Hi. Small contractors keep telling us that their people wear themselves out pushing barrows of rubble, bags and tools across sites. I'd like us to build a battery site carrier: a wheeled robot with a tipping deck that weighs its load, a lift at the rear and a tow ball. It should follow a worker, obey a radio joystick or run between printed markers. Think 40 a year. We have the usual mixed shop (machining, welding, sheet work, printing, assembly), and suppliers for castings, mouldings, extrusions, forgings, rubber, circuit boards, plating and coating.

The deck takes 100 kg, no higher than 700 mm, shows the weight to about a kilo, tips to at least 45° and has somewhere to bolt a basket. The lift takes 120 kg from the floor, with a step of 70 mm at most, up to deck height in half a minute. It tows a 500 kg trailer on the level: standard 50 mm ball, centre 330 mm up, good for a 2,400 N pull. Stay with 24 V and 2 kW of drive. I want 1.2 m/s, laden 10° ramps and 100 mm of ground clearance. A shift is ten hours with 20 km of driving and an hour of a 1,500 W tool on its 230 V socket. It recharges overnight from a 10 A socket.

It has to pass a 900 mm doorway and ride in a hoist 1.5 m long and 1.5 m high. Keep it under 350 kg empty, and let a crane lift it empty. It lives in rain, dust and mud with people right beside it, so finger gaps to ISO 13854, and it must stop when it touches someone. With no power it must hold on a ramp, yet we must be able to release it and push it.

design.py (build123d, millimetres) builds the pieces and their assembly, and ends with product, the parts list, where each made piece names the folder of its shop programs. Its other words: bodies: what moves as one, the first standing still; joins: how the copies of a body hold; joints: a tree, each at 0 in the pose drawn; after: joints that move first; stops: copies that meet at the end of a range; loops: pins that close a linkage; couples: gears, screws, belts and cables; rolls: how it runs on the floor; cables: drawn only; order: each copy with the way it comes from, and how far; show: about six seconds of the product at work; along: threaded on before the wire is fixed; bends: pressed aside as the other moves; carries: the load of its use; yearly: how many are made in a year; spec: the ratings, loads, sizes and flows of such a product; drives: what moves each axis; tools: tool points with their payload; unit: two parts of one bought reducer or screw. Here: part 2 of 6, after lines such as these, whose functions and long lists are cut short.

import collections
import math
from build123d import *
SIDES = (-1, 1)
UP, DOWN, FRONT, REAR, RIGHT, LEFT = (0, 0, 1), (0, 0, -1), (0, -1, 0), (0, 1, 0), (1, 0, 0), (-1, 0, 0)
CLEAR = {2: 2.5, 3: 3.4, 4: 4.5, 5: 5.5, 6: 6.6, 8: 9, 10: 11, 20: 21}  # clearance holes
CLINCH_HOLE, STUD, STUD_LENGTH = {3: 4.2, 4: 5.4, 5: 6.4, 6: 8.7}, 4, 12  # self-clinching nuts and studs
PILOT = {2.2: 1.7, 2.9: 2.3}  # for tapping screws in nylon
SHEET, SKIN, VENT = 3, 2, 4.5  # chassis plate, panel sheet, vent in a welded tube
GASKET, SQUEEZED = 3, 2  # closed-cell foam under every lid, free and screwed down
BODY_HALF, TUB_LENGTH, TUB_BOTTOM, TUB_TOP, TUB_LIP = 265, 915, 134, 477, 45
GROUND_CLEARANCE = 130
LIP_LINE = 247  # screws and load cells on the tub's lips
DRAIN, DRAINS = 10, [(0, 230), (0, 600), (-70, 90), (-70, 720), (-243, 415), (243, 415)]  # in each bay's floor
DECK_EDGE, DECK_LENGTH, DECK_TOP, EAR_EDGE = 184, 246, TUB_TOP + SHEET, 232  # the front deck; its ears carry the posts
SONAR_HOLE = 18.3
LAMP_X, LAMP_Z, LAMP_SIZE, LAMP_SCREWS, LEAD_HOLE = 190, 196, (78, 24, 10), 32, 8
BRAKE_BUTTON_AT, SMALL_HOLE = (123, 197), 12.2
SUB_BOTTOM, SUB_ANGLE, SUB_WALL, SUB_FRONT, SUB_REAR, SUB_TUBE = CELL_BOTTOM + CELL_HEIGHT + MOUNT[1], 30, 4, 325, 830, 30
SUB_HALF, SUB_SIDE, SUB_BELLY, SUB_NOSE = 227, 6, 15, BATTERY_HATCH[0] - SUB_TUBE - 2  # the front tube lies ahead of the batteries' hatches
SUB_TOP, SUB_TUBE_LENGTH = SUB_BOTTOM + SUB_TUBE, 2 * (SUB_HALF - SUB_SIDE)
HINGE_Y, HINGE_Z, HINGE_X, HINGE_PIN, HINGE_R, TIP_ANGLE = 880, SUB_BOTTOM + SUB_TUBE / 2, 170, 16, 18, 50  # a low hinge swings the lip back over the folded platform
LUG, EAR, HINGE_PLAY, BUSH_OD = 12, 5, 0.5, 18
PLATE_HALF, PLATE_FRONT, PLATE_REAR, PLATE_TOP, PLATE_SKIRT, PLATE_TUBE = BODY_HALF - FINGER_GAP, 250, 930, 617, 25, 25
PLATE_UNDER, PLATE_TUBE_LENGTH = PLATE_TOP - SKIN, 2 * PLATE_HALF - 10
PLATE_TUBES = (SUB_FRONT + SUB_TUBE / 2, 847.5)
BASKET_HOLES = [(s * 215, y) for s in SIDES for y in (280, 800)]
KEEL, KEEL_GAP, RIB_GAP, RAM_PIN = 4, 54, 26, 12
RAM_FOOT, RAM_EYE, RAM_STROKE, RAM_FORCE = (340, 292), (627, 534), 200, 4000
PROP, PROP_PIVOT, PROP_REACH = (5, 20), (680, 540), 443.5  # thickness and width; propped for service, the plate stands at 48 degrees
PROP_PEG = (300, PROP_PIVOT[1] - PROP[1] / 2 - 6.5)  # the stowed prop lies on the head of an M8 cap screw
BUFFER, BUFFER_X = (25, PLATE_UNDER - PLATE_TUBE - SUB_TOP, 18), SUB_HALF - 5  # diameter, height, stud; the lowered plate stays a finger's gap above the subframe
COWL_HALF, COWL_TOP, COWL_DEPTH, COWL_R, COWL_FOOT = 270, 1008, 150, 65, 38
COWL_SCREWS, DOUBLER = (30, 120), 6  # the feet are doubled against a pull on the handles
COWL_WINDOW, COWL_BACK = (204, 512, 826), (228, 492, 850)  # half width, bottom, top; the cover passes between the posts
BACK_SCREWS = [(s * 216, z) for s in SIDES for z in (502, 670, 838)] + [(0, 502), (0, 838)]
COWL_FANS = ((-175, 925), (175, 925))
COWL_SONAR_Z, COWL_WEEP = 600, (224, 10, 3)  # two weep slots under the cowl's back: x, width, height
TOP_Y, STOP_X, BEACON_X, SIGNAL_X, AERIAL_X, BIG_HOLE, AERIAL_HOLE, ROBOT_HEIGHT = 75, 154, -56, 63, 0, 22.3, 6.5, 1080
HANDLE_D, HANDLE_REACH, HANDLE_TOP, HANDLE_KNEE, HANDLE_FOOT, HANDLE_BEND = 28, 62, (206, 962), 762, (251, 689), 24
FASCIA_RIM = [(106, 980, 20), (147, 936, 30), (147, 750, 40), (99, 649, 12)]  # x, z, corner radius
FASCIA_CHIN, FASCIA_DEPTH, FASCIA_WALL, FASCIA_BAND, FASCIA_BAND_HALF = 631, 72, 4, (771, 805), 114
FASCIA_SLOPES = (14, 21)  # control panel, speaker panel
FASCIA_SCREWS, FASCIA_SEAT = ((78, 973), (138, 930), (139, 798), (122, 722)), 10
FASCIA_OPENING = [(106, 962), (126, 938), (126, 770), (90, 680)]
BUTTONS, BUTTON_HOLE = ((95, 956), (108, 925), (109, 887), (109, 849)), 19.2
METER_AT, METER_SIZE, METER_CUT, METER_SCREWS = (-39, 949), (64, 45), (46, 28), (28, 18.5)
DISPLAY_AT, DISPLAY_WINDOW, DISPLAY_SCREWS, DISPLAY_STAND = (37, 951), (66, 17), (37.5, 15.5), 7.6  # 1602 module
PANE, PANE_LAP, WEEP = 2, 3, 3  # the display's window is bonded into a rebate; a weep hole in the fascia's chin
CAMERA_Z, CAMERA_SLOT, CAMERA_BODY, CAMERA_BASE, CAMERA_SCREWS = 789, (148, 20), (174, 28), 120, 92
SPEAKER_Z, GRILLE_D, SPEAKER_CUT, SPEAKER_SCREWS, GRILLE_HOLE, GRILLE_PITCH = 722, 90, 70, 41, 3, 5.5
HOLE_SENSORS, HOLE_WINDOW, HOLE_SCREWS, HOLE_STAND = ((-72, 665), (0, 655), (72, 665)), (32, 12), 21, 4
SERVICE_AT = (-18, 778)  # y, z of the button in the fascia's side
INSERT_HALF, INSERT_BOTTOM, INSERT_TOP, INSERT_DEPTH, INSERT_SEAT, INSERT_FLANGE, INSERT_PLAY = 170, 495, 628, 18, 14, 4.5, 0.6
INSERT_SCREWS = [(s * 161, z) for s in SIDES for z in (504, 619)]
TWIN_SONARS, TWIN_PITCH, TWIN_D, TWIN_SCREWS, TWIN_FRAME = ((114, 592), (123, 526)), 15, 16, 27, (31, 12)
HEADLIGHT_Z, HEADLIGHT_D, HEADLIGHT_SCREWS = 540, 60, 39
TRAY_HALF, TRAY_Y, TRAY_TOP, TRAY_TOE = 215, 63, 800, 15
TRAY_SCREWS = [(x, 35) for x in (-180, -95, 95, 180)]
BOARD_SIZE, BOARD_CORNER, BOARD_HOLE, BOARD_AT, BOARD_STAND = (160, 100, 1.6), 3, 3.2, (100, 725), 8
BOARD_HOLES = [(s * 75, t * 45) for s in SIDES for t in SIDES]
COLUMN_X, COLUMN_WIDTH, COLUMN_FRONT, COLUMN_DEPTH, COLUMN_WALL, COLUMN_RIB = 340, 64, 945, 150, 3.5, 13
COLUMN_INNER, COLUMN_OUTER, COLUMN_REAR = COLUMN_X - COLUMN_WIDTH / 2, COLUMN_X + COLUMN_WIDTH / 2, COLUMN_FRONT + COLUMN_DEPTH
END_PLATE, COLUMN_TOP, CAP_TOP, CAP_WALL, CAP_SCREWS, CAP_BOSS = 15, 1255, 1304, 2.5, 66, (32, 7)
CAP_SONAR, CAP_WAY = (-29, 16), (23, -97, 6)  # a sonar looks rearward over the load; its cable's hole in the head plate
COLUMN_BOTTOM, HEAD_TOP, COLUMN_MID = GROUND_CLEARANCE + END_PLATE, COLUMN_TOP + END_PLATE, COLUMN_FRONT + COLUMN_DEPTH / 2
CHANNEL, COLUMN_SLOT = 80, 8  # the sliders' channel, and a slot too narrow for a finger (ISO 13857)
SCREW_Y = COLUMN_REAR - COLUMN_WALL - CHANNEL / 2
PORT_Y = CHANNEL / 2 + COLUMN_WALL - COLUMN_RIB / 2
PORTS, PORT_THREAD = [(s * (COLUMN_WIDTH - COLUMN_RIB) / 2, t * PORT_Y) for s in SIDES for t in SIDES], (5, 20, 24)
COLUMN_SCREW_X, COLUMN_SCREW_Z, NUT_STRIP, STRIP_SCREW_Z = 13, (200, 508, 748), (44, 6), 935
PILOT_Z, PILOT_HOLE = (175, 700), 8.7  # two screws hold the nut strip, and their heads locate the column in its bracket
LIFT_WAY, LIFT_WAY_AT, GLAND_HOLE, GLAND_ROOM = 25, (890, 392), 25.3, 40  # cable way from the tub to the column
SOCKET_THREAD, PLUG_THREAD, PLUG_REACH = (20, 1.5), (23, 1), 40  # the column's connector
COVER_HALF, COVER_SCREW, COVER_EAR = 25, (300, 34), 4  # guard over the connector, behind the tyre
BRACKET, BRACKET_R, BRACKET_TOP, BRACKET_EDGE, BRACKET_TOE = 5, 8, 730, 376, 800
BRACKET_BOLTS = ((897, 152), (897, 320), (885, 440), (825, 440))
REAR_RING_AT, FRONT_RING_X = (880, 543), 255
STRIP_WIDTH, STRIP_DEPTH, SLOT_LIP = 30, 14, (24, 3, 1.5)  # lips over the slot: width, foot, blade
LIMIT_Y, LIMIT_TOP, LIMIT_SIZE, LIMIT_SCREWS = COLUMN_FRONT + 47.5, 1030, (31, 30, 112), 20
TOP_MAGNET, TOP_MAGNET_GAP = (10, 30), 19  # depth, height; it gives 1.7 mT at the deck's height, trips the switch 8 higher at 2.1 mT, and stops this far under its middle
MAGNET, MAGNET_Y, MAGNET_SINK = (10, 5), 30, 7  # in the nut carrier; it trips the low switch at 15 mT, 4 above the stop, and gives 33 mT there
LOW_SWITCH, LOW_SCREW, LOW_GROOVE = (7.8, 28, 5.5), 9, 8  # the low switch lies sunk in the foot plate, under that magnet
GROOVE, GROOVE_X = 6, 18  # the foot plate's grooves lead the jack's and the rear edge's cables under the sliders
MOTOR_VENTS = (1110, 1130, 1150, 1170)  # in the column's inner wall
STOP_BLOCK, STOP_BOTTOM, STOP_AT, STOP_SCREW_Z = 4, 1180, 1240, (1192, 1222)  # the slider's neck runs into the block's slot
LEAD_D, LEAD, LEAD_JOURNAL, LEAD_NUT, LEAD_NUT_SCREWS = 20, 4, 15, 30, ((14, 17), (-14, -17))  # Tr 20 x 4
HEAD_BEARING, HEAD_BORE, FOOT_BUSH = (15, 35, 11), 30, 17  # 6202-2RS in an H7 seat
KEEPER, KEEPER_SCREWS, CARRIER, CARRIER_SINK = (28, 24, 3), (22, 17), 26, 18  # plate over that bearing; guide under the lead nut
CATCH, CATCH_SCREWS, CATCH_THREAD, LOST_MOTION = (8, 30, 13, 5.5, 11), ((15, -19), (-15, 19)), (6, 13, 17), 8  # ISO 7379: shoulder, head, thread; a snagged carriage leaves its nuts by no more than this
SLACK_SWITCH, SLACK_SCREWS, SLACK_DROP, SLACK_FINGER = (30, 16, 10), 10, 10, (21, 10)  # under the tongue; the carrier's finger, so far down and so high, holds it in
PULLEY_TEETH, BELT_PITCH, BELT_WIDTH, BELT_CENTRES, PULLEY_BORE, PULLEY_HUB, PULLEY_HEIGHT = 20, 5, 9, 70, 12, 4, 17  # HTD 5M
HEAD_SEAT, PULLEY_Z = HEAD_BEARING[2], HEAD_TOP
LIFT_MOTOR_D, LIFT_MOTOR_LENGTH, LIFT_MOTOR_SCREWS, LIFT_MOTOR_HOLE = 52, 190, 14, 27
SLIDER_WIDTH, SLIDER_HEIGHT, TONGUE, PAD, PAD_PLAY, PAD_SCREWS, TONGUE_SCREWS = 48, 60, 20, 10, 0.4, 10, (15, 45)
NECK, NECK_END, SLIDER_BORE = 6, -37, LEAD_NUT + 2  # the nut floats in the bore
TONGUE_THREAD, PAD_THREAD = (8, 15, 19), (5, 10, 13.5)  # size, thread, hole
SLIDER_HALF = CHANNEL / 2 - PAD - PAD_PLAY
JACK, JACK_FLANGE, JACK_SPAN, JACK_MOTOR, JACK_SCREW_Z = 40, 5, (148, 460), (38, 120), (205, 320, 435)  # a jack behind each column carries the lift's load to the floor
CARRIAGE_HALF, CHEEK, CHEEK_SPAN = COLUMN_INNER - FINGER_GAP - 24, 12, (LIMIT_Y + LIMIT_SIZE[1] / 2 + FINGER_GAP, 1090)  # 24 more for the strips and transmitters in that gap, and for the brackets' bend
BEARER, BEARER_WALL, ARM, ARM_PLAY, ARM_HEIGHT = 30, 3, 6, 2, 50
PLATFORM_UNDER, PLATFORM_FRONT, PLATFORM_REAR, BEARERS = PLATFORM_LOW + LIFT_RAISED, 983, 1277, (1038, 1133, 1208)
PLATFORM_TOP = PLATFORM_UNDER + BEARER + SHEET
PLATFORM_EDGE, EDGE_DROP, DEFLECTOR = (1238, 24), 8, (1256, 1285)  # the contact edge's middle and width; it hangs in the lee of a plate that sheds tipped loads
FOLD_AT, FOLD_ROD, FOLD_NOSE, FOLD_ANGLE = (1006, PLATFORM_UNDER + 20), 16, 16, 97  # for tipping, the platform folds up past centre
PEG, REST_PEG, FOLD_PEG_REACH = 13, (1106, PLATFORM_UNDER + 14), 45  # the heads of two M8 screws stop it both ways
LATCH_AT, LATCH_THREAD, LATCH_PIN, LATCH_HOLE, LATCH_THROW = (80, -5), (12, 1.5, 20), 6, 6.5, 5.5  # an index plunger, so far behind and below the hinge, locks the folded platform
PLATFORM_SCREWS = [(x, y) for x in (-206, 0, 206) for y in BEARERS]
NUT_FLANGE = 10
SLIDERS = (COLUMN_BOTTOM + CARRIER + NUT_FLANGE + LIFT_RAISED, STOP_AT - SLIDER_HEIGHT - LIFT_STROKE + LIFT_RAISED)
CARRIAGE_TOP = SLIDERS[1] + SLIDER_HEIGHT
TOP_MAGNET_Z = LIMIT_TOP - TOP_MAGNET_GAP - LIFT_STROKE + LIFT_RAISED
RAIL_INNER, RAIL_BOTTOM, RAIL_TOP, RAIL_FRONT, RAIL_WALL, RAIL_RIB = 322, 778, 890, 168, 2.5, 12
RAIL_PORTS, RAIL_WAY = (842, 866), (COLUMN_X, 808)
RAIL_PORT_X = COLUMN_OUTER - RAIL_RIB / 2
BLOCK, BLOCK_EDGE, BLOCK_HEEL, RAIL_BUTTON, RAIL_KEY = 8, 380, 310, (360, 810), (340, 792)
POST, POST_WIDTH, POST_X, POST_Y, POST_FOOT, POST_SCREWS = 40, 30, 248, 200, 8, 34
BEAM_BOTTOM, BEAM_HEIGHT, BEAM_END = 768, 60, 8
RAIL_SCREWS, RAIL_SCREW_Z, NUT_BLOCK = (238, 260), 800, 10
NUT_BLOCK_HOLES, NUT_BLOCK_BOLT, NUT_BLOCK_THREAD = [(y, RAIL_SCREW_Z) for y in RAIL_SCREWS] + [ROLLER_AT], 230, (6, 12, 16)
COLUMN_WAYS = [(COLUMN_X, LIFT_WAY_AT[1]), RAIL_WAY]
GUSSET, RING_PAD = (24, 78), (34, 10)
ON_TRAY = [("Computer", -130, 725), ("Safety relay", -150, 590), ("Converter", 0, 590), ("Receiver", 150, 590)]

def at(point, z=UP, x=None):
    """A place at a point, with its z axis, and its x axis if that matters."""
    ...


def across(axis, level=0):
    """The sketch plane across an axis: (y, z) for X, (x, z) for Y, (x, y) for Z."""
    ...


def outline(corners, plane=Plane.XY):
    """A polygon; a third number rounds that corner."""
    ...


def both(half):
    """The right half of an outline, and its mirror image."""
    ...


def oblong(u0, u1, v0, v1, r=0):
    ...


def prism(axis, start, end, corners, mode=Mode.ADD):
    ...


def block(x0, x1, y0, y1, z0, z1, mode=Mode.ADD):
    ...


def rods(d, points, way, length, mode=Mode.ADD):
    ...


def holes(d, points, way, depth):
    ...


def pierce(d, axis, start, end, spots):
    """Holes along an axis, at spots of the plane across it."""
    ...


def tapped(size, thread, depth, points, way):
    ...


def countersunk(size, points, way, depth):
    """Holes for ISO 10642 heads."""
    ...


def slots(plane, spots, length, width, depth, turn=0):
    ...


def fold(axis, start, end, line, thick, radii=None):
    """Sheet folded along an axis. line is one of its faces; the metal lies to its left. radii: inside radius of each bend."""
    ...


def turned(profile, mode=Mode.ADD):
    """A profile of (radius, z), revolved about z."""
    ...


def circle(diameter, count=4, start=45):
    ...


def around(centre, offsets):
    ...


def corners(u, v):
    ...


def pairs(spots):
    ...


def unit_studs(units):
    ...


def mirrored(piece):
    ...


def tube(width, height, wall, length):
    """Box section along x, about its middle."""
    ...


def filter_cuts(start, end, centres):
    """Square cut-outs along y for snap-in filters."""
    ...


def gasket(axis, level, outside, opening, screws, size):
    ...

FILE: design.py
def make_subframe_side():
    """Welded along the rail, it reaches past the battery's hatch to the front tube."""
    belly = SUB_BOTTOM - SUB_BELLY
    with BuildPart() as side:
        prism("X", -SUB_SIDE / 2, SUB_SIDE / 2, [(SUB_NOSE, SUB_TOP), (SUB_NOSE, SUB_BOTTOM), (SUB_NOSE + SUB_TUBE, SUB_BOTTOM), (SUB_FRONT, belly, 50), (SUB_FRONT + 100, belly, 50),
                                                 (SUB_REAR - 150, SUB_BOTTOM, 50), (SUB_REAR, SUB_BOTTOM), (SUB_REAR, SUB_TOP)])
    return side.part


def make_subframe_tube():
    with BuildPart() as cross:
        add(tube(SUB_TUBE, SUB_TUBE, SHEET, SUB_TUBE_LENGTH))
        pierce(VENT, "Z", -SUB_TUBE / 2, 0, [(0, 0)])
    return cross.part


def make_keel():
    (y, z), front, rear, low = RAM_FOOT, SUB_NOSE + SUB_TUBE, SUB_REAR - SUB_TUBE, RAM_EYE[1] - 32
    through = ("X", -KEEL / 2, KEEL / 2)
    with BuildPart() as keel:
        prism(*through, [(front, SUB_TOP), (front, SUB_BOTTOM), (y - 22, low - 6, 15), (y - 22, z - 22, 18), (y + 14, z - 22, 18), (RAM_EYE[0] - 60, low, 30),
                         (RAM_EYE[0] + 40, low, 30), (rear, SUB_BOTTOM), (rear, SUB_TOP)])
        prism(*through, [(y + 20, z + 60, 10), (y + 160, low, 10), (y + 20, low, 10)], Mode.SUBTRACT)
        pierce(RAM_PIN + 0.2, *through, [RAM_FOOT])
        pierce(22, *through, [RAM_EYE])  # lets the rod's pin in
        pierce(CLEAR[8], *through, [PROP_PIVOT, PROP_PEG])  # used on the left
    return keel.part


def make_deck_prop():
    """For service it swings up, and its notch takes the lower edge of the tipped plate's front tube."""
    (thick, width), (y, z) = PROP, PROP_PIVOT
    low, high, notch, through = z - width / 2, z + width / 2, y - PROP_REACH, ("X", -thick / 2, thick / 2)
    with BuildPart() as prop:
        prism(*through, [(y + 12, low, 8), (y + 12, high, 8), (notch - 5, high), (notch, z), (notch - 10.6, z - 5.3), (notch - 10.6, low)])
        pierce(CLEAR[8], *through, [PROP_PIVOT])
    return prop.part


def make_hinge_ear():
    r, through = SUB_TUBE / 2, ("X", -EAR / 2, EAR / 2)
    with BuildPart() as ear:
        prism(*through, [(SUB_REAR, SUB_BOTTOM), (HINGE_Y + r, SUB_BOTTOM, r - 1), (HINGE_Y + r, SUB_TOP, r - 1), (SUB_REAR, SUB_TOP)])
        pierce(HINGE_PIN + 0.2, *through, [(HINGE_Y, HINGE_Z)])
    return ear.part


def make_tipping_plate():
    low, set_back = PLATE_TOP - PLATE_SKIRT, 3 * SKIN  # the skirts stop short of the open corners
    with BuildPart() as plate:
        fold("Y", PLATE_FRONT + set_back, PLATE_REAR - set_back, [(PLATE_HALF, low), (PLATE_HALF, PLATE_TOP), (-PLATE_HALF, PLATE_TOP), (-PLATE_HALF, low)], SKIN)
        fold("X", set_back - PLATE_HALF, PLATE_HALF - set_back, [(PLATE_REAR, low), (PLATE_REAR, PLATE_TOP), (PLATE_FRONT, PLATE_TOP), (PLATE_FRONT, low)], SKIN)
        pierce(CLEAR[10], "Z", PLATE_UNDER, PLATE_TOP, BASKET_HOLES)
    return plate.part


def make_plate_tube():
    with BuildPart() as cross:
        add(tube(PLATE_TUBE, PLATE_TUBE, SHEET, PLATE_TUBE_LENGTH))
        pierce(6, "Z", -PLATE_TUBE / 2, 0, corners(BUFFER_X, 0))  # for the buffers; they drain the rear tube
    return cross.part


def make_plate_rib():
    (y, z), low = RAM_EYE, PLATE_UNDER - PLATE_TUBE
    front, rear = PLATE_TUBES[0] + PLATE_TUBE / 2, PLATE_TUBES[1] - PLATE_TUBE / 2
    with BuildPart() as rib:
        prism("X", -KEEL / 2, KEEL / 2, [(front, PLATE_UNDER), (front, low), (y - 90, low - 18, 30), (y - 15, z - 16, 16), (y + 15, z - 16, 16), (y + 90, low - 18, 30), (rear - 50, low, 30), (rear, low), (rear, PLATE_UNDER)])
        pierce(RAM_PIN + 0.2, "X", -KEEL / 2, KEEL / 2, [RAM_EYE])
    return rib.part


def make_hinge_lug():
    front = PLATE_TUBES[1] + PLATE_TUBE / 2
    with BuildPart() as lug:
        prism("X", -LUG / 2, LUG / 2, [(front, PLATE_UNDER), (front, HINGE_Z - HINGE_R, HINGE_R), (HINGE_Y + HINGE_R, HINGE_Z - HINGE_R, HINGE_R), (HINGE_Y + HINGE_R, PLATE_UNDER)])
        pierce(BUSH_OD, "X", -LUG / 2, LUG / 2, [(HINGE_Y, HINGE_Z)])
    return lug.part


# Pins for DIN 6799 clips: diameter, grip, groove diameter, groove width
PINS = {"hinge": (HINGE_PIN, LUG + 1 + 2 * HINGE_PLAY + 2 * EAR, 12, 1.35), "foot": (RAM_PIN, KEEL_GAP + 2 * KEEL, 9, 1.15), "rod": (RAM_PIN, RIB_GAP + 2 * KEEL, 9, 1.15)}
PIN_HEAD, PIN_END, PIN_PLAY = (4, 3), 6, 0.6  # head: wider by, high


def pin_profile(d, grip):
    r, head, end = (d - 0.05) / 2, (d + PIN_HEAD[0]) / 2, -grip - PIN_END
    return [(r - 1, end), (r, end + 1), (r, 0), (head, 0), (head, PIN_HEAD[1])]


def pin(d, grip, groove, width):
    profile = pin_profile(d, grip)
    with BuildPart() as piece:
        turned([(0, profile[0][1]), *profile, (0, PIN_HEAD[1])])
        turned(oblong(groove / 2, d, -grip - PIN_PLAY - width, -grip - PIN_PLAY), Mode.SUBTRACT)
    return piece.part


def make_hinge_pin():
    return pin(*PINS["hinge"])


def make_foot_pin():
    return pin(*PINS["foot"])


def make_rod_pin():
    return pin(*PINS["rod"])


# ================================================================ cowl
def cowl_outline(inset, bottom, nick=0):
    half = COWL_HALF - inset
    foot = [(half - nick, bottom), (half, bottom + nick)] if nick else [(half, bottom, 2 * SKIN)]
    return both([*foot, (half, COWL_TOP - inset, COWL_R - inset)])


def fascia_outline():
    return both([*FASCIA_RIM, (0, FASCIA_CHIN, 200)])


def fascia_opening():
    return both([(*c, 8) for c in FASCIA_OPENING])


def make_cowl_face():
    through, (x, z) = ("Y", 0, SHEET), INSERT_SCREWS[-1]
    with BuildPart() as face:
        prism(*through, cowl_outline(0, DECK_TOP))
        prism(*through, fascia_opening(), Mode.SUBTRACT)
        prism(*through, both([(60, INSERT_BOTTOM + 8, 4), (70, INSERT_BOTTOM + 18, 4), (x - 3, INSERT_BOTTOM + 18, 6), (x - 3, z - 12, 6)]), Mode.SUBTRACT)
        pierce(CLINCH_HOLE[4], *through, pairs(FASCIA_SCREWS) + INSERT_SCREWS)
        pierce(CLEAR[8], *through, pairs([HANDLE_TOP, HANDLE_FOOT]))
    return face.part


def make_cowl_band():
    toe = COWL_HALF - COWL_FOOT
    with BuildPart() as band:
        fold("Y", SHEET, COWL_DEPTH, [(toe, DECK_TOP), (COWL_HALF, DECK_TOP), (COWL_HALF, COWL_TOP), (-COWL_HALF, COWL_TOP), (-COWL_HALF, DECK_TOP), (-toe, DECK_TOP)],
             SKIN, [SKIN, COWL_R - SKIN, COWL_R - SKIN, SKIN])
        top = ("Z", COWL_TOP - SKIN, COWL_TOP)
        pierce(BIG_HOLE, *top, [(x, TOP_Y) for x in (-STOP_X, STOP_X, BEACON_X, SIGNAL_X)])
        pierce(AERIAL_HOLE, *top, [(AERIAL_X, TOP_Y)])
        pierce(SONAR_HOLE, "X", -COWL_HALF, COWL_HALF, [(TOP_Y, COWL_SONAR_Z)])
        pierce(CLEAR[6], "Z", DECK_TOP, DECK_TOP + SKIN, pairs([(LIP_LINE, y) for y in COWL_SCREWS]))
    return band.part


def make_cowl_doubler():
    half = COWL_DEPTH / 2 - SHEET - 2
    with BuildPart() as doubler:
        prism("Z", 0, DOUBLER, oblong(COWL_HALF - COWL_FOOT - LIP_LINE, COWL_HALF - 2 * SKIN - 0.5 - LIP_LINE, -half, half, 3))
        pierce(CLEAR[6], "Z", 0, DOUBLER, [(0, y - COWL_DEPTH / 2) for y in COWL_SCREWS])
    return doubler.part


def make_cowl_rim():
    through = ("Y", COWL_DEPTH - SHEET, COWL_DEPTH)
    with BuildPart() as rim:
        prism(*through, cowl_outline(SKIN, DECK_TOP + SKIN, SHEET))
        prism(*through, oblong(-COWL_WINDOW[0], *COWL_WINDOW, 10), Mode.SUBTRACT)
        prism(*through, oblong(COWL_FOOT - COWL_HALF, COWL_HALF - COWL_FOOT, DECK_TOP, DECK_TOP + SKIN))  # between the band's feet
        for s in SIDES:
            x, width, height = COWL_WEEP
            prism(*through, oblong(s * x - width / 2, s * x + width / 2, DECK_TOP, DECK_TOP + height), Mode.SUBTRACT)
        filter_cuts(*through[1:], COWL_FANS)
        pierce(CLINCH_HOLE[4], *through, BACK_SCREWS)
    return rim.part


BACK_SEAT = COWL_DEPTH + SQUEEZED


def make_cowl_back():
    through = ("Y", BACK_SEAT, BACK_SEAT + SKIN)
    with BuildPart() as back:
        prism(*through, oblong(-COWL_BACK[0], *COWL_BACK, 6))
        pierce(CLEAR[4], *through, BACK_SCREWS)
    return back.part


def make_cowl_gasket():
    return gasket("Y", COWL_DEPTH, (-COWL_BACK[0], *COWL_BACK), (-COWL_WINDOW[0], *COWL_WINDOW), BACK_SCREWS, 4)


def make_electronics_tray():
    through = ("Y", TRAY_Y - SHEET, TRAY_Y)
    with BuildPart() as tray:
        fold("X", -TRAY_HALF, TRAY_HALF, [(TRAY_TOE, DECK_TOP), (TRAY_Y, DECK_TOP), (TRAY_Y, TRAY_TOP)], SHEET)
        fillet(tray.edges().filter_by(Axis.Y).group_by(Axis.Z)[-1], 10)
        pierce(STUD, *through, unit_studs(ON_TRAY))
        pierce(4.2, *through, around(BOARD_AT, BOARD_HOLES))
        slots(across("Y", TRAY_Y), pairs([(75, 648)]), 110, 28, SHEET)  # cable ways
        pierce(CLEAR[5], "Z", DECK_TOP, DECK_TOP + SHEET, TRAY_SCREWS)
    return tray.part


def make_control_board():
    width, height, thick = BOARD_SIZE
    with BuildPart() as board:
        prism("Z", 0, thick, oblong(-width / 2, width / 2, -height / 2, height / 2, BOARD_CORNER))
        pierce(BOARD_HOLE, "Z", 0, thick, BOARD_HOLES)
    return board.part


def facet(edge_z, lean):
    """A front face of the fascia that leans back from the camera band."""
    return Plane((0, -FASCIA_DEPTH, edge_z), RIGHT, (0, -math.cos(math.radians(lean)), math.sin(math.radians(lean))))


CONTROL_PANEL, CAMERA_BAND, SPEAKER_PANEL = facet(FASCIA_BAND[1], FASCIA_SLOPES[0]), facet(FASCIA_BAND[0], 0), facet(FASCIA_BAND[0], -FASCIA_SLOPES[1])


def on(face, x, z, depth=0):
    """The place on a face of the fascia at that x and height, sunk by depth."""
    return face.location * Pos(x, (z - face.origin.Z) / face.y_dir.Z, -depth)


def bevel(face, a, b, angle):
    """The plane that falls away from a face along its edge a to b, outward to the left of that edge."""
    start, end = on(face, *a).position, on(face, *b).position
    out = face.z_dir.cross((end - start).normalized())
    return Plane(start, z_dir=face.z_dir * math.cos(math.radians(angle)) + out * math.sin(math.radians(angle)))


def fascia_body(inset):
    """The faceted pod, or the room inside it."""
    bevels = [(CONTROL_PANEL, (126, 935), (126, 845), 45), (CONTROL_PANEL, (101, 973), (137, 934), 42),
              (CAMERA_BAND, (FASCIA_BAND_HALF, FASCIA_BAND[1]), (FASCIA_BAND_HALF, FASCIA_BAND[0]), 48), (SPEAKER_PANEL, (120, 742), (92, 656), 42)]
    cuts = [CONTROL_PANEL, CAMERA_BAND, SPEAKER_PANEL, bevel(CONTROL_PANEL, (-1, 975), (1, 975), 45), bevel(SPEAKER_PANEL, (1, 642), (-1, 642), 30)]
    for face, a, b, angle in bevels:
        cuts += [bevel(face, a, b, angle), bevel(face, (-b[0], b[1]), (-a[0], a[1]), angle)]
    with BuildPart() as pod:
        with BuildSketch(Plane.XZ):
            add(outline(fascia_outline()))
            if inset:
                offset(amount=-inset)
        extrude(amount=FASCIA_DEPTH + 1)
        for cut in cuts:
            split(bisect_by=cut.offset(-inset), keep=Keep.BOTTOM)
    return pod.part


def bosses(places, d, height, screw, thread):
    """Bosses with pilot holes, behind places on the fascia's inside."""
    with Locations(*[p * Pos(0, 0, 1) for p in places]):
        Cylinder(d / 2, height + 1, align=(Align.CENTER, Align.CENTER, Align.MAX))
    with Locations(*[p * Pos(0, 0, -height) for p in places]):
        Cylinder(PILOT[screw] / 2, thread, align=(Align.CENTER, Align.CENTER, Align.MIN), mode=Mode.SUBTRACT)


def window(place, width, height, r, depth=FASCIA_WALL + 0.5):
    extrude(outline(oblong(-width / 2, width / 2, -height / 2, height / 2, r), Plane(place * Pos(0, 0, 1))), depth + 1, dir=-Plane(place).z_dir, mode=Mode.SUBTRACT)


def spots(place, offsets):
    return [place * Pos(*o) for o in offsets]


def make_fascia():
    screws, pod, wall = [(x, 0, z) for x, z in pairs(FASCIA_SCREWS)], fascia_body(0), FASCIA_WALL
    with BuildPart() as pillars:
        rods(13, screws, FRONT, FASCIA_DEPTH)
        add(fascia_body(1), mode=Mode.INTERSECT)
    with BuildPart() as fascia:
        add(pod)
        add(fascia_body(wall), mode=Mode.SUBTRACT)
        add(pillars.part)
        split(bisect_by=across("Y", -SQUEEZED))
        holes(CLEAR[4], screws, FRONT, FASCIA_SEAT)
        holes(8, [(x, -FASCIA_SEAT, z) for x, _, z in screws], FRONT, FASCIA_DEPTH)
        with Locations(*[on(CONTROL_PANEL, *b) for b in pairs(BUTTONS)]):
            Cylinder(BUTTON_HOLE / 2, 2 * wall + 1, mode=Mode.SUBTRACT)
        window(on(CONTROL_PANEL, *METER_AT), *METER_CUT, 1)
        window(on(CONTROL_PANEL, *DISPLAY_AT), *DISPLAY_WINDOW, 1)
        window(on(CONTROL_PANEL, *DISPLAY_AT), *[side + 2 * PANE_LAP for side in DISPLAY_WINDOW], 2, PANE)
        window(on(CAMERA_BAND, 0, CAMERA_Z), *CAMERA_SLOT, 2)
        for spot in HOLE_SENSORS:
            window(on(SPEAKER_PANEL, *spot), *HOLE_WINDOW, HOLE_WINDOW[1] / 2 - 0.5)
            bosses(spots(on(SPEAKER_PANEL, *spot, wall), corners(HOLE_SCREWS, 0)), 5.5, HOLE_STAND, 2.2, 6)
        with Locations(on(SPEAKER_PANEL, 0, SPEAKER_Z)):
            Cylinder(SPEAKER_CUT / 2, 2 * wall + 1, mode=Mode.SUBTRACT)
        bosses(spots(on(CONTROL_PANEL, *METER_AT, wall), corners(*METER_SCREWS)), 7, 4, 2.9, wall + 4)
        bosses(spots(on(SPEAKER_PANEL, 0, SPEAKER_Z, wall), circle(2 * SPEAKER_SCREWS, 4, 0)), 7, 4, 2.9, wall + 4)
        bosses(spots(on(CONTROL_PANEL, *DISPLAY_AT, wall), corners(*DISPLAY_SCREWS)), 5.5, DISPLAY_STAND, 2.2, 7)
        bosses(spots(on(CAMERA_BAND, 0, CAMERA_Z, wall), corners(CAMERA_SCREWS, 0)), 8, 8, 2.9, 9)
        holes(SMALL_HOLE, [(-FASCIA_RIM[1][0], *SERVICE_AT)], RIGHT, wall + 1)
        holes(WEEP, [(0, -SQUEEZED - WEEP, FASCIA_CHIN)], UP, 2 * wall + 2)
    return fascia.part


def make_fascia_gasket():
    through = ("Y", -GASKET, 0)
    with BuildPart() as foam:
        prism(*through, fascia_outline())
        prism(*through, fascia_opening(), Mode.SUBTRACT)
        pierce(CLEAR[4], *through, pairs(FASCIA_SCREWS))
    return foam.part


def make_display_window():
    u, v = (side / 2 + PANE_LAP - 0.2 for side in DISPLAY_WINDOW)
    with BuildPart() as pane:
        prism("Z", 0, PANE, oblong(-u, u, -v, v, 2))
    return pane.part


def make_camera_gasket():
    (u, v), (length, width) = CAMERA_BODY, CAMERA_SLOT
    with BuildPart() as foam:
        prism("Z", 0, GASKET, oblong(-u / 2, u / 2, -v / 2, v / 2, 4))
        prism("Z", 0, GASKET, oblong(-length / 2, length / 2, -width / 2, width / 2, 2), Mode.SUBTRACT)
    return foam.part


def make_speaker_grille():
    reach = SPEAKER_CUT / 2 - GRILLE_HOLE
    mesh = [(GRILLE_PITCH * (i + j / 2), GRILLE_PITCH * j * math.sqrt(3) / 2) for i in range(-9, 10) for j in range(-7, 8)]
    with BuildPart() as grille:
        rods(GRILLE_D, [(0, 0, 0)], UP, 1)
        pierce(GRILLE_HOLE, "Z", 0, 1, [p for p in mesh if math.hypot(*p) < reach])
        pierce(CLEAR[3], "Z", 0, 1, circle(2 * SPEAKER_SCREWS, 4, 0))
    return grille.part


def twin_spots(reach):
    return [spot for centre in pairs(TWIN_SONARS) for spot in around(centre, corners(reach, 0))]


def insert_outline():
    return oblong(-INSERT_HALF, INSERT_HALF, INSERT_BOTTOM, INSERT_TOP, 8)


def insert_pilots():
    return twin_spots(TWIN_SCREWS) + pairs([(HEADLIGHT_SCREWS, HEADLIGHT_Z)])


def make_light_insert():
    field, brow, (upper, lower), (u, v) = 4 - INSERT_DEPTH, -INSERT_DEPTH - 6, TWIN_SONARS, TWIN_FRAME
    edge, ledge = INSERT_HALF - 5, lower[1] + 15
    with BuildPart() as insert:
        prism("Y", -INSERT_DEPTH, -SQUEEZED, insert_outline())
        chamfer(insert.faces().sort_by(Axis.Y)[0].edges(), 2)
        prism("Y", -INSERT_DEPTH, field, both([(edge, lower[1] - 13, 2), (edge, INSERT_TOP - 17, 2), (edge - 12, INSERT_TOP - 8, 2)]), Mode.SUBTRACT)
        for s in SIDES:
            prism("Y", brow, field, [(s * edge, ledge, 1), (s * edge, upper[1] - 17, 1), (s * 50, ledge + 1), (s * 50, ledge)])  # brow over the lower sensor
            prism("Y", field, field + 3, oblong(s * upper[0] - 38, s * upper[0] + 38, upper[1] - 16, upper[1] + 17, 3), Mode.SUBTRACT)
            prism("Y", field, field + 3, oblong(s * upper[0] - u, s * upper[0] + u, upper[1] - v, upper[1] + v, 3))  # frame round the upper sensor
            prism("Y", field, field + 2, oblong(s * upper[0] - u + 2, s * upper[0] + u - 2, upper[1] - v + 2, upper[1] + v - 2, 1), Mode.SUBTRACT)
        with Locations(at((0, field, HEADLIGHT_Z), FRONT)):
            Cone(HEADLIGHT_D / 2 + 12, HEADLIGHT_D / 2 + 4, 14, align=(Align.CENTER, Align.CENTER, Align.MIN))
        prism("Y", field + 3, 0, oblong(-70, 70, upper[1] - 8, upper[1] + 18, 4), Mode.SUBTRACT)  # cored from behind
        pierce(HEADLIGHT_D + INSERT_PLAY, "Y", -2 * INSERT_DEPTH, 0, [(0, HEADLIGHT_Z)])
        pierce(TWIN_D + INSERT_PLAY, "Y", -INSERT_DEPTH, 0, twin_spots(TWIN_PITCH))
        pierce(PILOT[2.9], "Y", -7.5 - SQUEEZED, 0, insert_pilots())
        pierce(CLEAR[4], "Y", -INSERT_DEPTH, 0, INSERT_SCREWS)
        pierce(8.4, "Y", -INSERT_DEPTH, -INSERT_SEAT, INSERT_SCREWS)
    return insert.part


def make_insert_gasket():
    """It seals the insert on the cowl, and the sensors' and the headlight's flanges on the insert."""
    through = ("Y", -SQUEEZED, GASKET - SQUEEZED)
    with BuildPart() as foam:
        prism(*through, insert_outline())
        for d, where in ((HEADLIGHT_D + INSERT_PLAY, [(0, HEADLIGHT_Z)]), (TWIN_D + INSERT_PLAY, twin_spots(TWIN_PITCH)), (CLEAR[3], insert_pilots()), (CLEAR[4], INSERT_SCREWS)):
            pierce(d, *through, where)
    return foam.part


def make_right_handle():
    (x0, z0), (x1, z1) = HANDLE_TOP, HANDLE_FOOT
    with BuildPart() as handle:
        with BuildLine() as path:
            FilletPolyline((x0, 0, z0), (x0, -HANDLE_REACH, z0), (x0, -HANDLE_REACH, HANDLE_KNEE), (x1, -HANDLE_REACH, z1), (x1, 0, z1), radius=HANDLE_BEND)
        with BuildSketch(Plane((x0, 0, z0), z_dir=FRONT)):
            Circle(HANDLE_D / 2)
        sweep(path=path.line)
        holes(9, [(x0, 0, z0), (x1, 0, z1)], FRONT, 18)  # for M8 heat-set inserts
    return handle.part


def make_left_handle():
    return mirrored(make_right_handle())


# ================================================================ frame behind the cowl, side rails
POST_BOTTOM, BEAM_HALF = DECK_TOP + POST_FOOT, RAIL_INNER - BEAM_END


def make_post():
    return tube(POST, POST_WIDTH, SKIN, BEAM_BOTTOM - POST_BOTTOM)


def make_post_foot():
    with BuildPart() as foot:
        prism("Z", 0, POST_FOOT, oblong(EAR_EDGE - LIP_LINE, BODY_HALF - LIP_LINE, -POST_SCREWS - 11, POST_SCREWS + 11, 5))
        pierce(CLEAR[6], "Z", 0, POST_FOOT, corners(0, POST_SCREWS))
        pierce(DRAIN, "Z", 0, POST_FOOT, [(POST_X - LIP_LINE, 0)])
    return foot.part


def make_beam():
    with BuildPart() as beam:
        add(tube(POST, BEAM_HEIGHT, SHEET, 2 * BEAM_HALF))
        pierce(CLEAR[10], "Z", 0, BEAM_HEIGHT / 2, corners(FRONT_RING_X, 0))
        pierce(VENT, "Z", -BEAM_HEIGHT / 2, 0, [(0, 0)])
    return beam.part


def make_beam_end():
    with BuildPart() as end:
        prism("X", -BEAM_END / 2, BEAM_END / 2, oblong(POST_Y - POST / 2 - 5, RAIL_SCREWS[1] + 13, BEAM_BOTTOM - 2, BEAM_BOTTOM + BEAM_HEIGHT + 2, 4))
        pierce(CLEAR[8], "X", -BEAM_END / 2, BEAM_END / 2, [(y, RAIL_SCREW_Z) for y in RAIL_SCREWS])
    return end.part


def make_gusset():
    with BuildPart() as gusset:
        prism("Y", -SHEET / 2, SHEET / 2, [(0, 0), (0, -GUSSET[1]), (4, -GUSSET[1]), (GUSSET[0], -4), (GUSSET[0], 0)])
    return gusset.part


def make_ring_pad():
    with BuildPart() as pad:
        rods(RING_PAD[0], [(0, 0, 0)], UP, RING_PAD[1])
        pierce(10, "Z", 0, RING_PAD[1], [(0, 0)])
    return pad.part


RAIL_REAR = COLUMN_FRONT - BRACKET


def rail_section():
    """The side rail's extrusion in (x, z): its outline and its hollow, with two screw ribs."""
    wall, crest = COLUMN_OUTER - RAIL_WALL, COLUMN_OUTER - RAIL_RIB
    ribs = [c for z in RAIL_PORTS for c in ((wall, z - 5, 1), (crest, z - 5, 2), (crest, z + 5, 2), (wall, z + 5, 1))]
    low, high, inner = RAIL_BOTTOM + RAIL_WALL, RAIL_TOP - RAIL_WALL, RAIL_INNER + RAIL_WALL
    return oblong(RAIL_INNER, COLUMN_OUTER, RAIL_BOTTOM, RAIL_TOP, 2), [(inner, low, 0.5), (wall, low, 0.5), *ribs, (wall, high, 0.5), (inner, high)]


NUT_BLOCK_X = RAIL_INNER + RAIL_WALL + NUT_BLOCK / 2

def make_right_side_rail():
    outside, hollow = rail_section()
    with BuildPart() as rail:
        prism("Y", RAIL_FRONT, RAIL_REAR, outside)
        prism("Y", RAIL_FRONT, RAIL_REAR, hollow, Mode.SUBTRACT)
        for y, way in ((RAIL_FRONT, REAR), (RAIL_REAR, FRONT)):
            tapped(*PORT_THREAD, [(RAIL_PORT_X, y, z) for z in RAIL_PORTS], way)
        pierce(CLEAR[8], "X", RAIL_INNER, RAIL_INNER + RAIL_WALL, NUT_BLOCK_HOLES)
        pierce(CLEAR[6], "Z", RAIL_TOP - RAIL_WALL, RAIL_TOP, [(NUT_BLOCK_X, NUT_BLOCK_BOLT)])
    return rail.part


def make_left_side_rail():
    return mirrored(make_right_side_rail())


def make_nut_block():
    top, through = RAIL_TOP - RAIL_WALL, ("X", -NUT_BLOCK / 2, NUT_BLOCK / 2)
    with BuildPart() as nut:
        prism(*through, oblong(RAIL_SCREWS[0] - 18, RAIL_SCREWS[1] + 13, RAIL_SCREW_Z - 13, top, 2))
        pierce(8, *through, NUT_BLOCK_HOLES)
        tapped(*NUT_BLOCK_THREAD, [(0, NUT_BLOCK_BOLT, top)], DOWN)
    return nut.part


def make_switch_block():
    through, step = ("Y", -BLOCK / 2, BLOCK / 2), BEAM_BOTTOM + BEAM_HEIGHT
    with BuildPart() as plate:
        prism(*through, [(BLOCK_HEEL, RAIL_BOTTOM - 4, 2), (BLOCK_EDGE, RAIL_BOTTOM - 4, 4), (BLOCK_EDGE, RAIL_TOP + 1, 4), (RAIL_INNER - 1, RAIL_TOP + 1, 2), (RAIL_INNER - 1, step, 3), (BLOCK_HEEL, step, 2)])
        pierce(CLEAR[5], *through, [(RAIL_PORT_X, z) for z in RAIL_PORTS])
        pierce(SMALL_HOLE, *through, [RAIL_BUTTON, RAIL_KEY])
    return plate.part


# ================================================================ lift
def column_screws():
    return [(COLUMN_X + s * COLUMN_SCREW_X, z) for z in COLUMN_SCREW_Z for s in SIDES]


def strip_screws():
    return [(COLUMN_X, z) for z in (*PILOT_Z, STRIP_SCREW_Z)]


def cover_screws():
    return [(COVER_SCREW[0], LIFT_WAY_AT[1] + s * COVER_SCREW[1]) for s in SIDES]


def make_right_column_bracket():
    web, side = ("Y", RAIL_REAR, COLUMN_FRONT), ("X", BODY_HALF, BODY_HALF + BRACKET)
    with BuildPart() as bracket:
        fold("Z", GROUND_CLEARANCE, BRACKET_TOP, [(BRACKET_EDGE, COLUMN_FRONT), (BODY_HALF, COLUMN_FRONT), (BODY_HALF, BRACKET_TOE)], BRACKET, [BRACKET_R])
        prism(*web, [(COLUMN_INNER, BRACKET_TOP), (BRACKET_EDGE, BRACKET_TOP), (BRACKET_EDGE, RAIL_TOP, 4), (RAIL_INNER - 4, RAIL_TOP, 4), (RAIL_INNER - 4, BRACKET_TOP + 10)])  # tongue for the side rail
        knee, heel = REAR_RING_AT[0] - 5, REAR_RING_AT[0] - 20
        prism(*side, [(BRACKET_TOE, TUB_TOP), (knee + 10, BRACKET_TOP), (BRACKET_TOE, BRACKET_TOP)], Mode.SUBTRACT)
        prism(*side, [(BRACKET_TOE, 400), (BRACKET_TOE, GROUND_CLEARANCE), (heel, GROUND_CLEARANCE), (heel - 5, 340)], Mode.SUBTRACT)
        pierce(CLEAR[8], *side, BRACKET_BOLTS)
        pierce(CLEAR[10], *side, [REAR_RING_AT])
        pierce(GLAND_ROOM, *side, [LIFT_WAY_AT])  # clears the gland's nut
        pierce(CLEAR[6], *web, column_screws())
        pierce(LIFT_WAY, *web, COLUMN_WAYS)
        pierce(PILOT_HOLE, *web, [(COLUMN_X, z) for z in PILOT_Z])
        pierce(4, *web, cover_screws())
        countersunk(5, [(RAIL_PORT_X, COLUMN_FRONT, z) for z in RAIL_PORTS], FRONT, BRACKET)
    return bracket.part


def make_left_column_bracket():
    return mirrored(make_right_column_bracket())


def make_right_cable_cover():
    """A box that is open toward the bracket; it keeps what the tyre throws off the lift's cable and plug."""
    (y, z), inner, wall = LIFT_WAY_AT, BODY_HALF + BRACKET, SHEET
    with BuildPart() as cover:
        prism("X", inner, COLUMN_OUTER, [(RAIL_REAR, z - COVER_HALF), (y - COVER_HALF, z - COVER_HALF, 10), (y - COVER_HALF, z + COVER_HALF, 10), (RAIL_REAR, z + COVER_HALF)])
        prism("X", inner, COLUMN_OUTER - wall, [(RAIL_REAR, z - COVER_HALF + wall), (y - COVER_HALF + wall, z - COVER_HALF + wall, 7), (y - COVER_HALF + wall, z + COVER_HALF - wall, 7),
                                                (RAIL_REAR, z + COVER_HALF - wall)], Mode.SUBTRACT)
        prism("Z", z - COVER_HALF, z + COVER_HALF, [(inner, RAIL_REAR), (inner, RAIL_REAR - BRACKET_R), (inner + BRACKET_R, RAIL_REAR)], Mode.SUBTRACT)  # clears the bracket's bend, and drains
        for s in SIDES:
            prism("Y", RAIL_REAR - COVER_EAR, RAIL_REAR, oblong(COVER_SCREW[0] - 12, COVER_SCREW[0] + 12, z + s * (COVER_HALF - wall), z + s * (COVER_SCREW[1] + 8), 2))
        pierce(CLEAR[4], "Y", RAIL_REAR - COVER_EAR, RAIL_REAR, cover_screws())
    return cover.part


def make_left_cable_cover():
    return mirrored(make_right_cable_cover())


def column_section():
    """The column's extrusion in (x, y): its outline, the sliders' channel and the motor's chamber."""
    inner, outer, wall = COLUMN_INNER, COLUMN_OUTER, COLUMN_WALL
    side, groove, rib, end = COLUMN_WIDTH / 2 - wall, COLUMN_WIDTH / 2 - COLUMN_RIB, CHANNEL / 2 + wall - COLUMN_RIB, CHANNEL / 2
    half = [(-side, rib, 1), (-groove, rib, 1), (-groove, end, 0.5), (groove, end, 0.5), (groove, rib, 1), (side, rib, 1)]
    channel = [(COLUMN_X + x, SCREW_Y + y, r) for x, y, r in half + [(x, -y, r) for x, y, r in reversed(half)]]
    return oblong(inner, outer, COLUMN_FRONT, COLUMN_REAR, 2), channel, oblong(inner + wall, outer - wall, COLUMN_FRONT + wall, SCREW_Y - end - wall, 2)


SOCKET_HOLE, RIB_THREAD = SOCKET_THREAD[0] + 0.5, 5
JACK_SCREWS = [(s * (COLUMN_WIDTH - COLUMN_RIB) / 2, z) for z in JACK_SCREW_Z for s in SIDES]


def make_right_column():
    outside, *hollows = column_section()
    front, side = ("Y", COLUMN_FRONT, COLUMN_FRONT + COLUMN_WALL), ("X", COLUMN_INNER, COLUMN_INNER + COLUMN_WALL)
    with BuildPart() as column:
        prism("Z", COLUMN_BOTTOM, COLUMN_TOP, outside)
        for hollow in hollows:
            prism("Z", COLUMN_BOTTOM, COLUMN_TOP, hollow, Mode.SUBTRACT)
        prism(*side, oblong(SCREW_Y - COLUMN_SLOT / 2, SCREW_Y + COLUMN_SLOT / 2, COLUMN_BOTTOM, COLUMN_TOP), Mode.SUBTRACT)
        for z, way in ((COLUMN_BOTTOM, UP), (COLUMN_TOP, DOWN)):
            tapped(*PORT_THREAD, [(x, y, z) for x, y in around((COLUMN_X, SCREW_Y), PORTS)], way)
        pierce(CLEAR[6], *front, column_screws())
        pierce(CLEAR[5], *front, strip_screws())
        pierce(SOCKET_HOLE, *front, COLUMN_WAYS[:1])
        pierce(LIFT_WAY, *front, [RAIL_WAY])
        pierce(3, *side, [(LIMIT_Y, LIMIT_TOP + s * LIMIT_SCREWS) for s in SIDES])
        pierce(LEAD_HOLE, *side, [(LIMIT_Y, z) for z in (LIMIT_TOP, *MOTOR_VENTS)])
        pierce(RIB_THREAD, "X", COLUMN_INNER, COLUMN_INNER + COLUMN_RIB, [(SCREW_Y + s * PORT_Y, z) for z in STOP_SCREW_Z for s in SIDES])
        pierce(RIB_THREAD, "Y", COLUMN_REAR - COLUMN_RIB, COLUMN_REAR, around((COLUMN_X, 0), JACK_SCREWS))
    return column.part


def make_left_column():
    return mirrored(make_right_column())


def make_nut_strip():
    half, through = NUT_STRIP[0] / 2, ("Y", 0, NUT_STRIP[1])
    with BuildPart() as strip:
        prism(*through, oblong(-half, half, PILOT_Z[0] - 12, STRIP_SCREW_Z + 12, 3))
        for size, where in ((6, column_screws()), (5, strip_screws()), (SOCKET_THREAD[0], COLUMN_WAYS[:1]), (LIFT_WAY + 2, [RAIL_WAY])):
            pierce(size, *through, [(x - COLUMN_X, z) for x, z in where])
    return strip.part


PORT_BORE = (9.5, 5.5)  # counterbore for an M5 cap screw
CAP_SPOTS = [(0, COLUMN_MID - SCREW_Y + s * CAP_SCREWS) for s in SIDES]
KEEPER_SPOTS, CAP_WAYS = corners(*KEEPER_SCREWS), pairs([CAP_WAY[:2]])
MOTOR_SPOTS = around((0, -BELT_CENTRES), corners(LIFT_MOTOR_SCREWS, LIFT_MOTOR_SCREWS))


def end_plate():
    """The column's end plate, about the lead screw; z = 0 lies on the column."""
    prism("Z", 0, END_PLATE, oblong(-COLUMN_WIDTH / 2, COLUMN_WIDTH / 2, COLUMN_FRONT - SCREW_Y, COLUMN_REAR - SCREW_Y, 2))
    pierce(CLEAR[5], "Z", 0, END_PLATE, PORTS)
    pierce(PORT_BORE[0], "Z", END_PLATE - PORT_BORE[1], END_PLATE, PORTS)


def make_head_plate():
    with BuildPart() as plate:
        end_plate()
        pierce(CAP_WAY[2], "Z", 0, END_PLATE, CAP_WAYS)
        pierce(HEAD_BORE, "Z", 0, END_PLATE, [(0, 0)])
        pierce(HEAD_BEARING[1], "Z", END_PLATE - HEAD_SEAT, END_PLATE, [(0, 0)])
        pierce(LIFT_MOTOR_HOLE, "Z", 0, END_PLATE, [(0, -BELT_CENTRES)])
        pierce(CLEAR[6], "Z", 0, END_PLATE, MOTOR_SPOTS)  # oversize, to tighten the belt
        pierce(4, "Z", 0, END_PLATE, CAP_SPOTS + KEEPER_SPOTS)
    return plate.part


LOW_END, LOW_SPOT = LOW_SWITCH[1] / 2 - MAGNET_Y, (0, LOW_SCREW - MAGNET_Y)
GROOVES = [(x, COLUMN_REAR - SCREW_Y + GROOVE, -BELT_CENTRES, GROOVE) for x in (-GROOVE_X, GROOVE_X)] + [(0, -BELT_CENTRES, LOW_END, LOW_GROOVE)]  # x, from, to, width


def make_foot_plate():
    with BuildPart() as plate:
        end_plate()
        pierce(FOOT_BUSH, "Z", 0, END_PLATE, [(0, 0)])
        pierce(DRAIN, "Z", 0, END_PLATE, [(0, -BELT_CENTRES)])
        for x, start, end, width in GROOVES:
            slots(Plane.XY, [(x, (start + end) / 2)], abs(end - start) + width, width, GROOVE, 90)
        pierce(3, "Z", 0, END_PLATE, [LOW_SPOT])
    return plate.part


def make_bearing_keeper():
    u, v, thick = KEEPER
    with BuildPart() as keeper:
        prism("Z", 0, thick, oblong(-u, u, -v, v, 5))
        pierce(HEAD_BORE, "Z", 0, thick, [(0, 0)])
        pierce(CLEAR[4], "Z", 0, thick, KEEPER_SPOTS)
    return keeper.part


def make_right_column_cap():
    high, inner, outer, half, wall = CAP_TOP - HEAD_TOP, -COLUMN_WIDTH / 2 - STRIP_DEPTH, COLUMN_WIDTH / 2, COLUMN_DEPTH / 2, CAP_WALL
    with BuildPart() as cap:
        prism("Z", 0, high, oblong(inner, outer, -half, half, 4))
        fillet(cap.faces().sort_by(Axis.Z)[-1].edges(), 2)
        prism("Z", 0, high - wall, oblong(inner + wall, outer - wall, wall - half, half - wall, 1.5), Mode.SUBTRACT)
        rods(10, [(0, s * CAP_SCREWS, 0) for s in SIDES], UP, high - 1)
        turned([(0, high), (CAP_BOSS[0] / 2, high), (CAP_BOSS[0] / 2, high + CAP_BOSS[1], 1.5), (0, high + CAP_BOSS[1])])
        pierce(CLEAR[4], "Z", 0, high, corners(0, CAP_SCREWS))
        pierce(SONAR_HOLE, "Y", half - wall, half, [CAP_SONAR])
    return cap.part


def make_left_column_cap():
    return mirrored(make_right_column_cap())


def make_stop_block():
    half = PORT_Y + COLUMN_RIB / 2
    with BuildPart() as stop:
        prism("X", -STOP_BLOCK / 2, STOP_BLOCK / 2, both([(COLUMN_SLOT / 2, STOP_AT, 0.5), (COLUMN_SLOT / 2, STOP_BOTTOM, 2), (half, STOP_BOTTOM, 2), (half, HEAD_TOP, 2)]))
        pierce(CLEAR[5], "X", -STOP_BLOCK / 2, STOP_BLOCK / 2, [(s * PORT_Y, z) for z in STOP_SCREW_Z for s in SIDES])
    return stop.part


STRIP_SECTION = (both([(STRIP_WIDTH / 2, 0, 0.5), (STRIP_WIDTH / 2, STRIP_DEPTH, 4)]), both([(STRIP_WIDTH / 2 - 2, 2, 1), (STRIP_WIDTH / 2 - 2, STRIP_DEPTH - 2, 2)]))
LIP_TIP = NECK / 2 - 0.5
LIP_SECTION = [(LIP_TIP, 0), (SLOT_LIP[0], 0), (SLOT_LIP[0], SLOT_LIP[1]), (COLUMN_SLOT, SLOT_LIP[1]), (COLUMN_SLOT / 2, SLOT_LIP[2]), (LIP_TIP, SLOT_LIP[2])]
EDGE_STRIP_LENGTH, SLOT_STRIP_LENGTH = HEAD_TOP - COLUMN_BOTTOM, STOP_BOTTOM - COLUMN_BOTTOM


def make_edge_strip():
    with BuildPart() as strip:
        prism("Z", 0, EDGE_STRIP_LENGTH, STRIP_SECTION[0])
        prism("Z", 0, EDGE_STRIP_LENGTH, STRIP_SECTION[1], Mode.SUBTRACT)
    return strip.part


def make_slot_strip():
    """Two of these lips reach over the slot and wipe the sliders' necks."""
    with BuildPart() as strip:
        prism("Z", -SLOT_STRIP_LENGTH / 2, SLOT_STRIP_LENGTH / 2, LIP_SECTION)
    return strip.part


TONGUE_END = CARRIAGE_HALF - COLUMN_X


def make_slider():
    with BuildPart() as slider:
        block(-SLIDER_WIDTH / 2, SLIDER_WIDTH / 2, -SLIDER_HALF, SLIDER_HALF, 0, SLIDER_HEIGHT)
        block(NECK_END, 0, -NECK / 2, NECK / 2, 0, SLIDER_HEIGHT)
        block(TONGUE_END, NECK_END, -TONGUE / 2, TONGUE / 2, 0, SLIDER_HEIGHT)
        pierce(SLIDER_BORE, "Z", 0, SLIDER_HEIGHT, [(0, 0)])
        tapped(*TONGUE_THREAD, [(TONGUE_END, 0, z) for z in TONGUE_SCREWS], RIGHT)
        tapped(*CATCH_THREAD, [(x, y, 0) for x, y in CATCH_SCREWS], UP)
        for s in SIDES:
            tapped(*PAD_THREAD, [(t * PAD_SCREWS, s * SLIDER_HALF, SLIDER_HEIGHT / 2) for t in SIDES], (0, -s, 0))
    return slider.part


PAD_HALF, PAD_LENGTH, PAD_SINK = COLUMN_WIDTH / 2 - COLUMN_RIB - 0.5, SLIDER_HEIGHT - 4, 6.5


def make_slider_pad():
    heads = [(s * PAD_SCREWS, 0, PAD) for s in SIDES]
    with BuildPart() as pad:
        prism("Z", 0, PAD, oblong(-PAD_HALF, PAD_HALF, -PAD_LENGTH / 2, PAD_LENGTH / 2, 3))
        holes(CLEAR[5], heads, DOWN, PAD)
        holes(PORT_BORE[0], heads, DOWN, PAD_SINK)
    return pad.part


def make_nut_carrier():
    """Keeps the lead nut from turning. The carriage rests on the nuts; if it lands on something, the carrier sinks on its two shoulder screws and its finger leaves the slack switch."""
    end, heads, catches = CHANNEL / 2 - 1, *[[(x, y, -CARRIER) for x, y in where] for where in (LEAD_NUT_SCREWS, CATCH_SCREWS)]
    finger = NUT_FLANGE - SLACK_FINGER[0]
    with BuildPart() as carrier:
        prism("Z", -CARRIER, 0, oblong(-SLIDER_WIDTH / 2, SLIDER_WIDTH / 2, -SLIDER_HALF, SLIDER_HALF, 3))
        prism("Z", -CARRIER, 0, oblong(-PAD_HALF, PAD_HALF, -end, end, 3))
        block(TONGUE_END + 2, 0, -NECK / 2, NECK / 2, finger - SLACK_FINGER[1], finger)
        pierce(26, "Z", -CARRIER, 0, [(0, 0)])
        holes(CLEAR[5], heads, UP, CARRIER)
        holes(PORT_BORE[0], heads, UP, CARRIER_SINK)
        holes(CLEAR[8], catches, UP, CARRIER)
        holes(CATCH[2] + 1, catches, UP, CARRIER + NUT_FLANGE - CATCH[1] + LOST_MOTION)
        pierce(MAGNET[0] + 0.2, "Z", -CARRIER, MAGNET_SINK + MAGNET[1] - CARRIER, corners(0, MAGNET_Y))  # a pocket for either hand
    return carrier.part


def folded(reach, rise):
    """Where a point of the platform, so far behind and above its hinge, lies when it is folded up."""
    turn = math.radians(FOLD_ANGLE)
    return FOLD_AT[0] + reach * math.cos(turn) - rise * math.sin(turn), FOLD_AT[1] + reach * math.sin(turn) + rise * math.cos(turn)


CHEEK_FACE, FOLD_PEG = CARRIAGE_HALF - CHEEK, folded(FOLD_PEG_REACH, FOLD_NOSE + PEG / 2)
ARM_FACE = CHEEK_FACE - ARM_PLAY - ARM
ROD_HALF, SET_SCREW = CARRIAGE_HALF + 2, (6, 12)
LATCH_SPOT, SLACK_AT = (FOLD_AT[0] + LATCH_AT[0], FOLD_AT[1] + LATCH_AT[1]), (SCREW_Y, SLIDERS[0] - SLACK_DROP)


def slider_screws():
    return [(SCREW_Y, z + h) for z in SLIDERS for h in TONGUE_SCREWS]


def make_right_carriage_cheek():
    (front, rear), low, nose, heel = CHEEK_SPAN, PLATFORM_UNDER, COLUMN_FRONT + 20, REST_PEG[0] + 17
    through = ("X", CHEEK_FACE, CARRIAGE_HALF)
    with BuildPart() as cheek:
        prism(*through, [(PLATFORM_FRONT, low, 6), (heel, low, 6), (heel, low + 60, 30), (rear, low + 150, 30), (rear, CARRIAGE_TOP, 6), (front, CARRIAGE_TOP, 6), (front, low + 165, 30),
                         (nose, low + 100, 20), (nose, low + 45, 20)])
        prism(*through, oblong(front, front + TOP_MAGNET[0], TOP_MAGNET_Z - TOP_MAGNET[1] / 2 - 0.2, TOP_MAGNET_Z + TOP_MAGNET[1] / 2 + 0.2), Mode.SUBTRACT)
        countersunk(8, [(CHEEK_FACE, y, z) for y, z in slider_screws()], RIGHT, CHEEK)
        pierce(FOLD_ROD + 0.2, *through, [FOLD_AT])
        pierce(8, *through, [REST_PEG, FOLD_PEG])
        pierce(LATCH_HOLE, *through, [folded(*LATCH_AT)])
        pierce(3, *through, around(SLACK_AT, corners(SLACK_SCREWS, 0)))
        holes(SET_SCREW[0], [(CHEEK_FACE + CHEEK / 2, FOLD_AT[0], low)], UP, FOLD_AT[1] - low)
    return cheek.part


def make_left_carriage_cheek():
    return mirrored(make_right_carriage_cheek())


def make_fold_rod():
    """The platform's hinge, and the only link between the cheeks: it is locked at whatever width the columns give."""
    with BuildPart() as rod:
        rods(FOLD_ROD, [(-ROD_HALF, 0, 0)], RIGHT, 2 * ROD_HALF)
    return rod.part


def make_platform_arm():
    (y, z), (peg, level), low, through = FOLD_AT, REST_PEG, PLATFORM_UNDER, ("X", -ARM / 2, ARM / 2)
    crest, notch = low + ARM_HEIGHT, PEG / 2 + 2
    with BuildPart() as arm:
        prism(*through, [(y - FOLD_NOSE, low, FOLD_NOSE), (peg - notch, low, 2), (peg - notch, level + PEG / 2, 4), (peg + notch, level + PEG / 2, 4), (peg + notch, low, 2), (PLATFORM_REAR, low, 4),
                         (PLATFORM_REAR, PLATFORM_TOP, 4), (peg + 25, crest, 30), (peg - 15, crest, 10), (peg - 35, z + FOLD_NOSE, 10), (y - FOLD_NOSE, z + FOLD_NOSE, FOLD_NOSE)])
        pierce(FOLD_ROD + 0.3, *through, [FOLD_AT])
        pierce(LATCH_THREAD[0], *through, [LATCH_SPOT])
    return arm.part


def make_bearer():
    with BuildPart() as bearer:
        add(tube(BEARER, BEARER, BEARER_WALL, 2 * ARM_FACE))
        pierce(4, "Z", 0, BEARER / 2, sorted({(x, 0) for x, _ in PLATFORM_SCREWS}))
        pierce(LEAD_HOLE, "Y", -BEARER / 2, BEARER / 2, [(0, 0)])  # vent, and way for the contact edge's lead
    return bearer.part


def make_deflector():
    """It carries the platform's rear edge. Folded up, it is a roof that sheds what the deck tips."""
    (front, apex), top = DEFLECTOR, PLATFORM_TOP - SHEET
    with BuildPart() as deflector:
        fold("X", -ARM_FACE, ARM_FACE, [(front, top - (apex - front)), (apex, top), (front, top)], SHEET)
    return deflector.part


def make_platform():
    half, through = ARM_FACE - 3, ("Z", PLATFORM_TOP - SHEET, PLATFORM_TOP)
    with BuildPart() as platform:
        prism(*through, oblong(-half, half, PLATFORM_FRONT, PLATFORM_REAR, 5))
        pierce(CLEAR[4], *through, PLATFORM_SCREWS)
    return platform.part
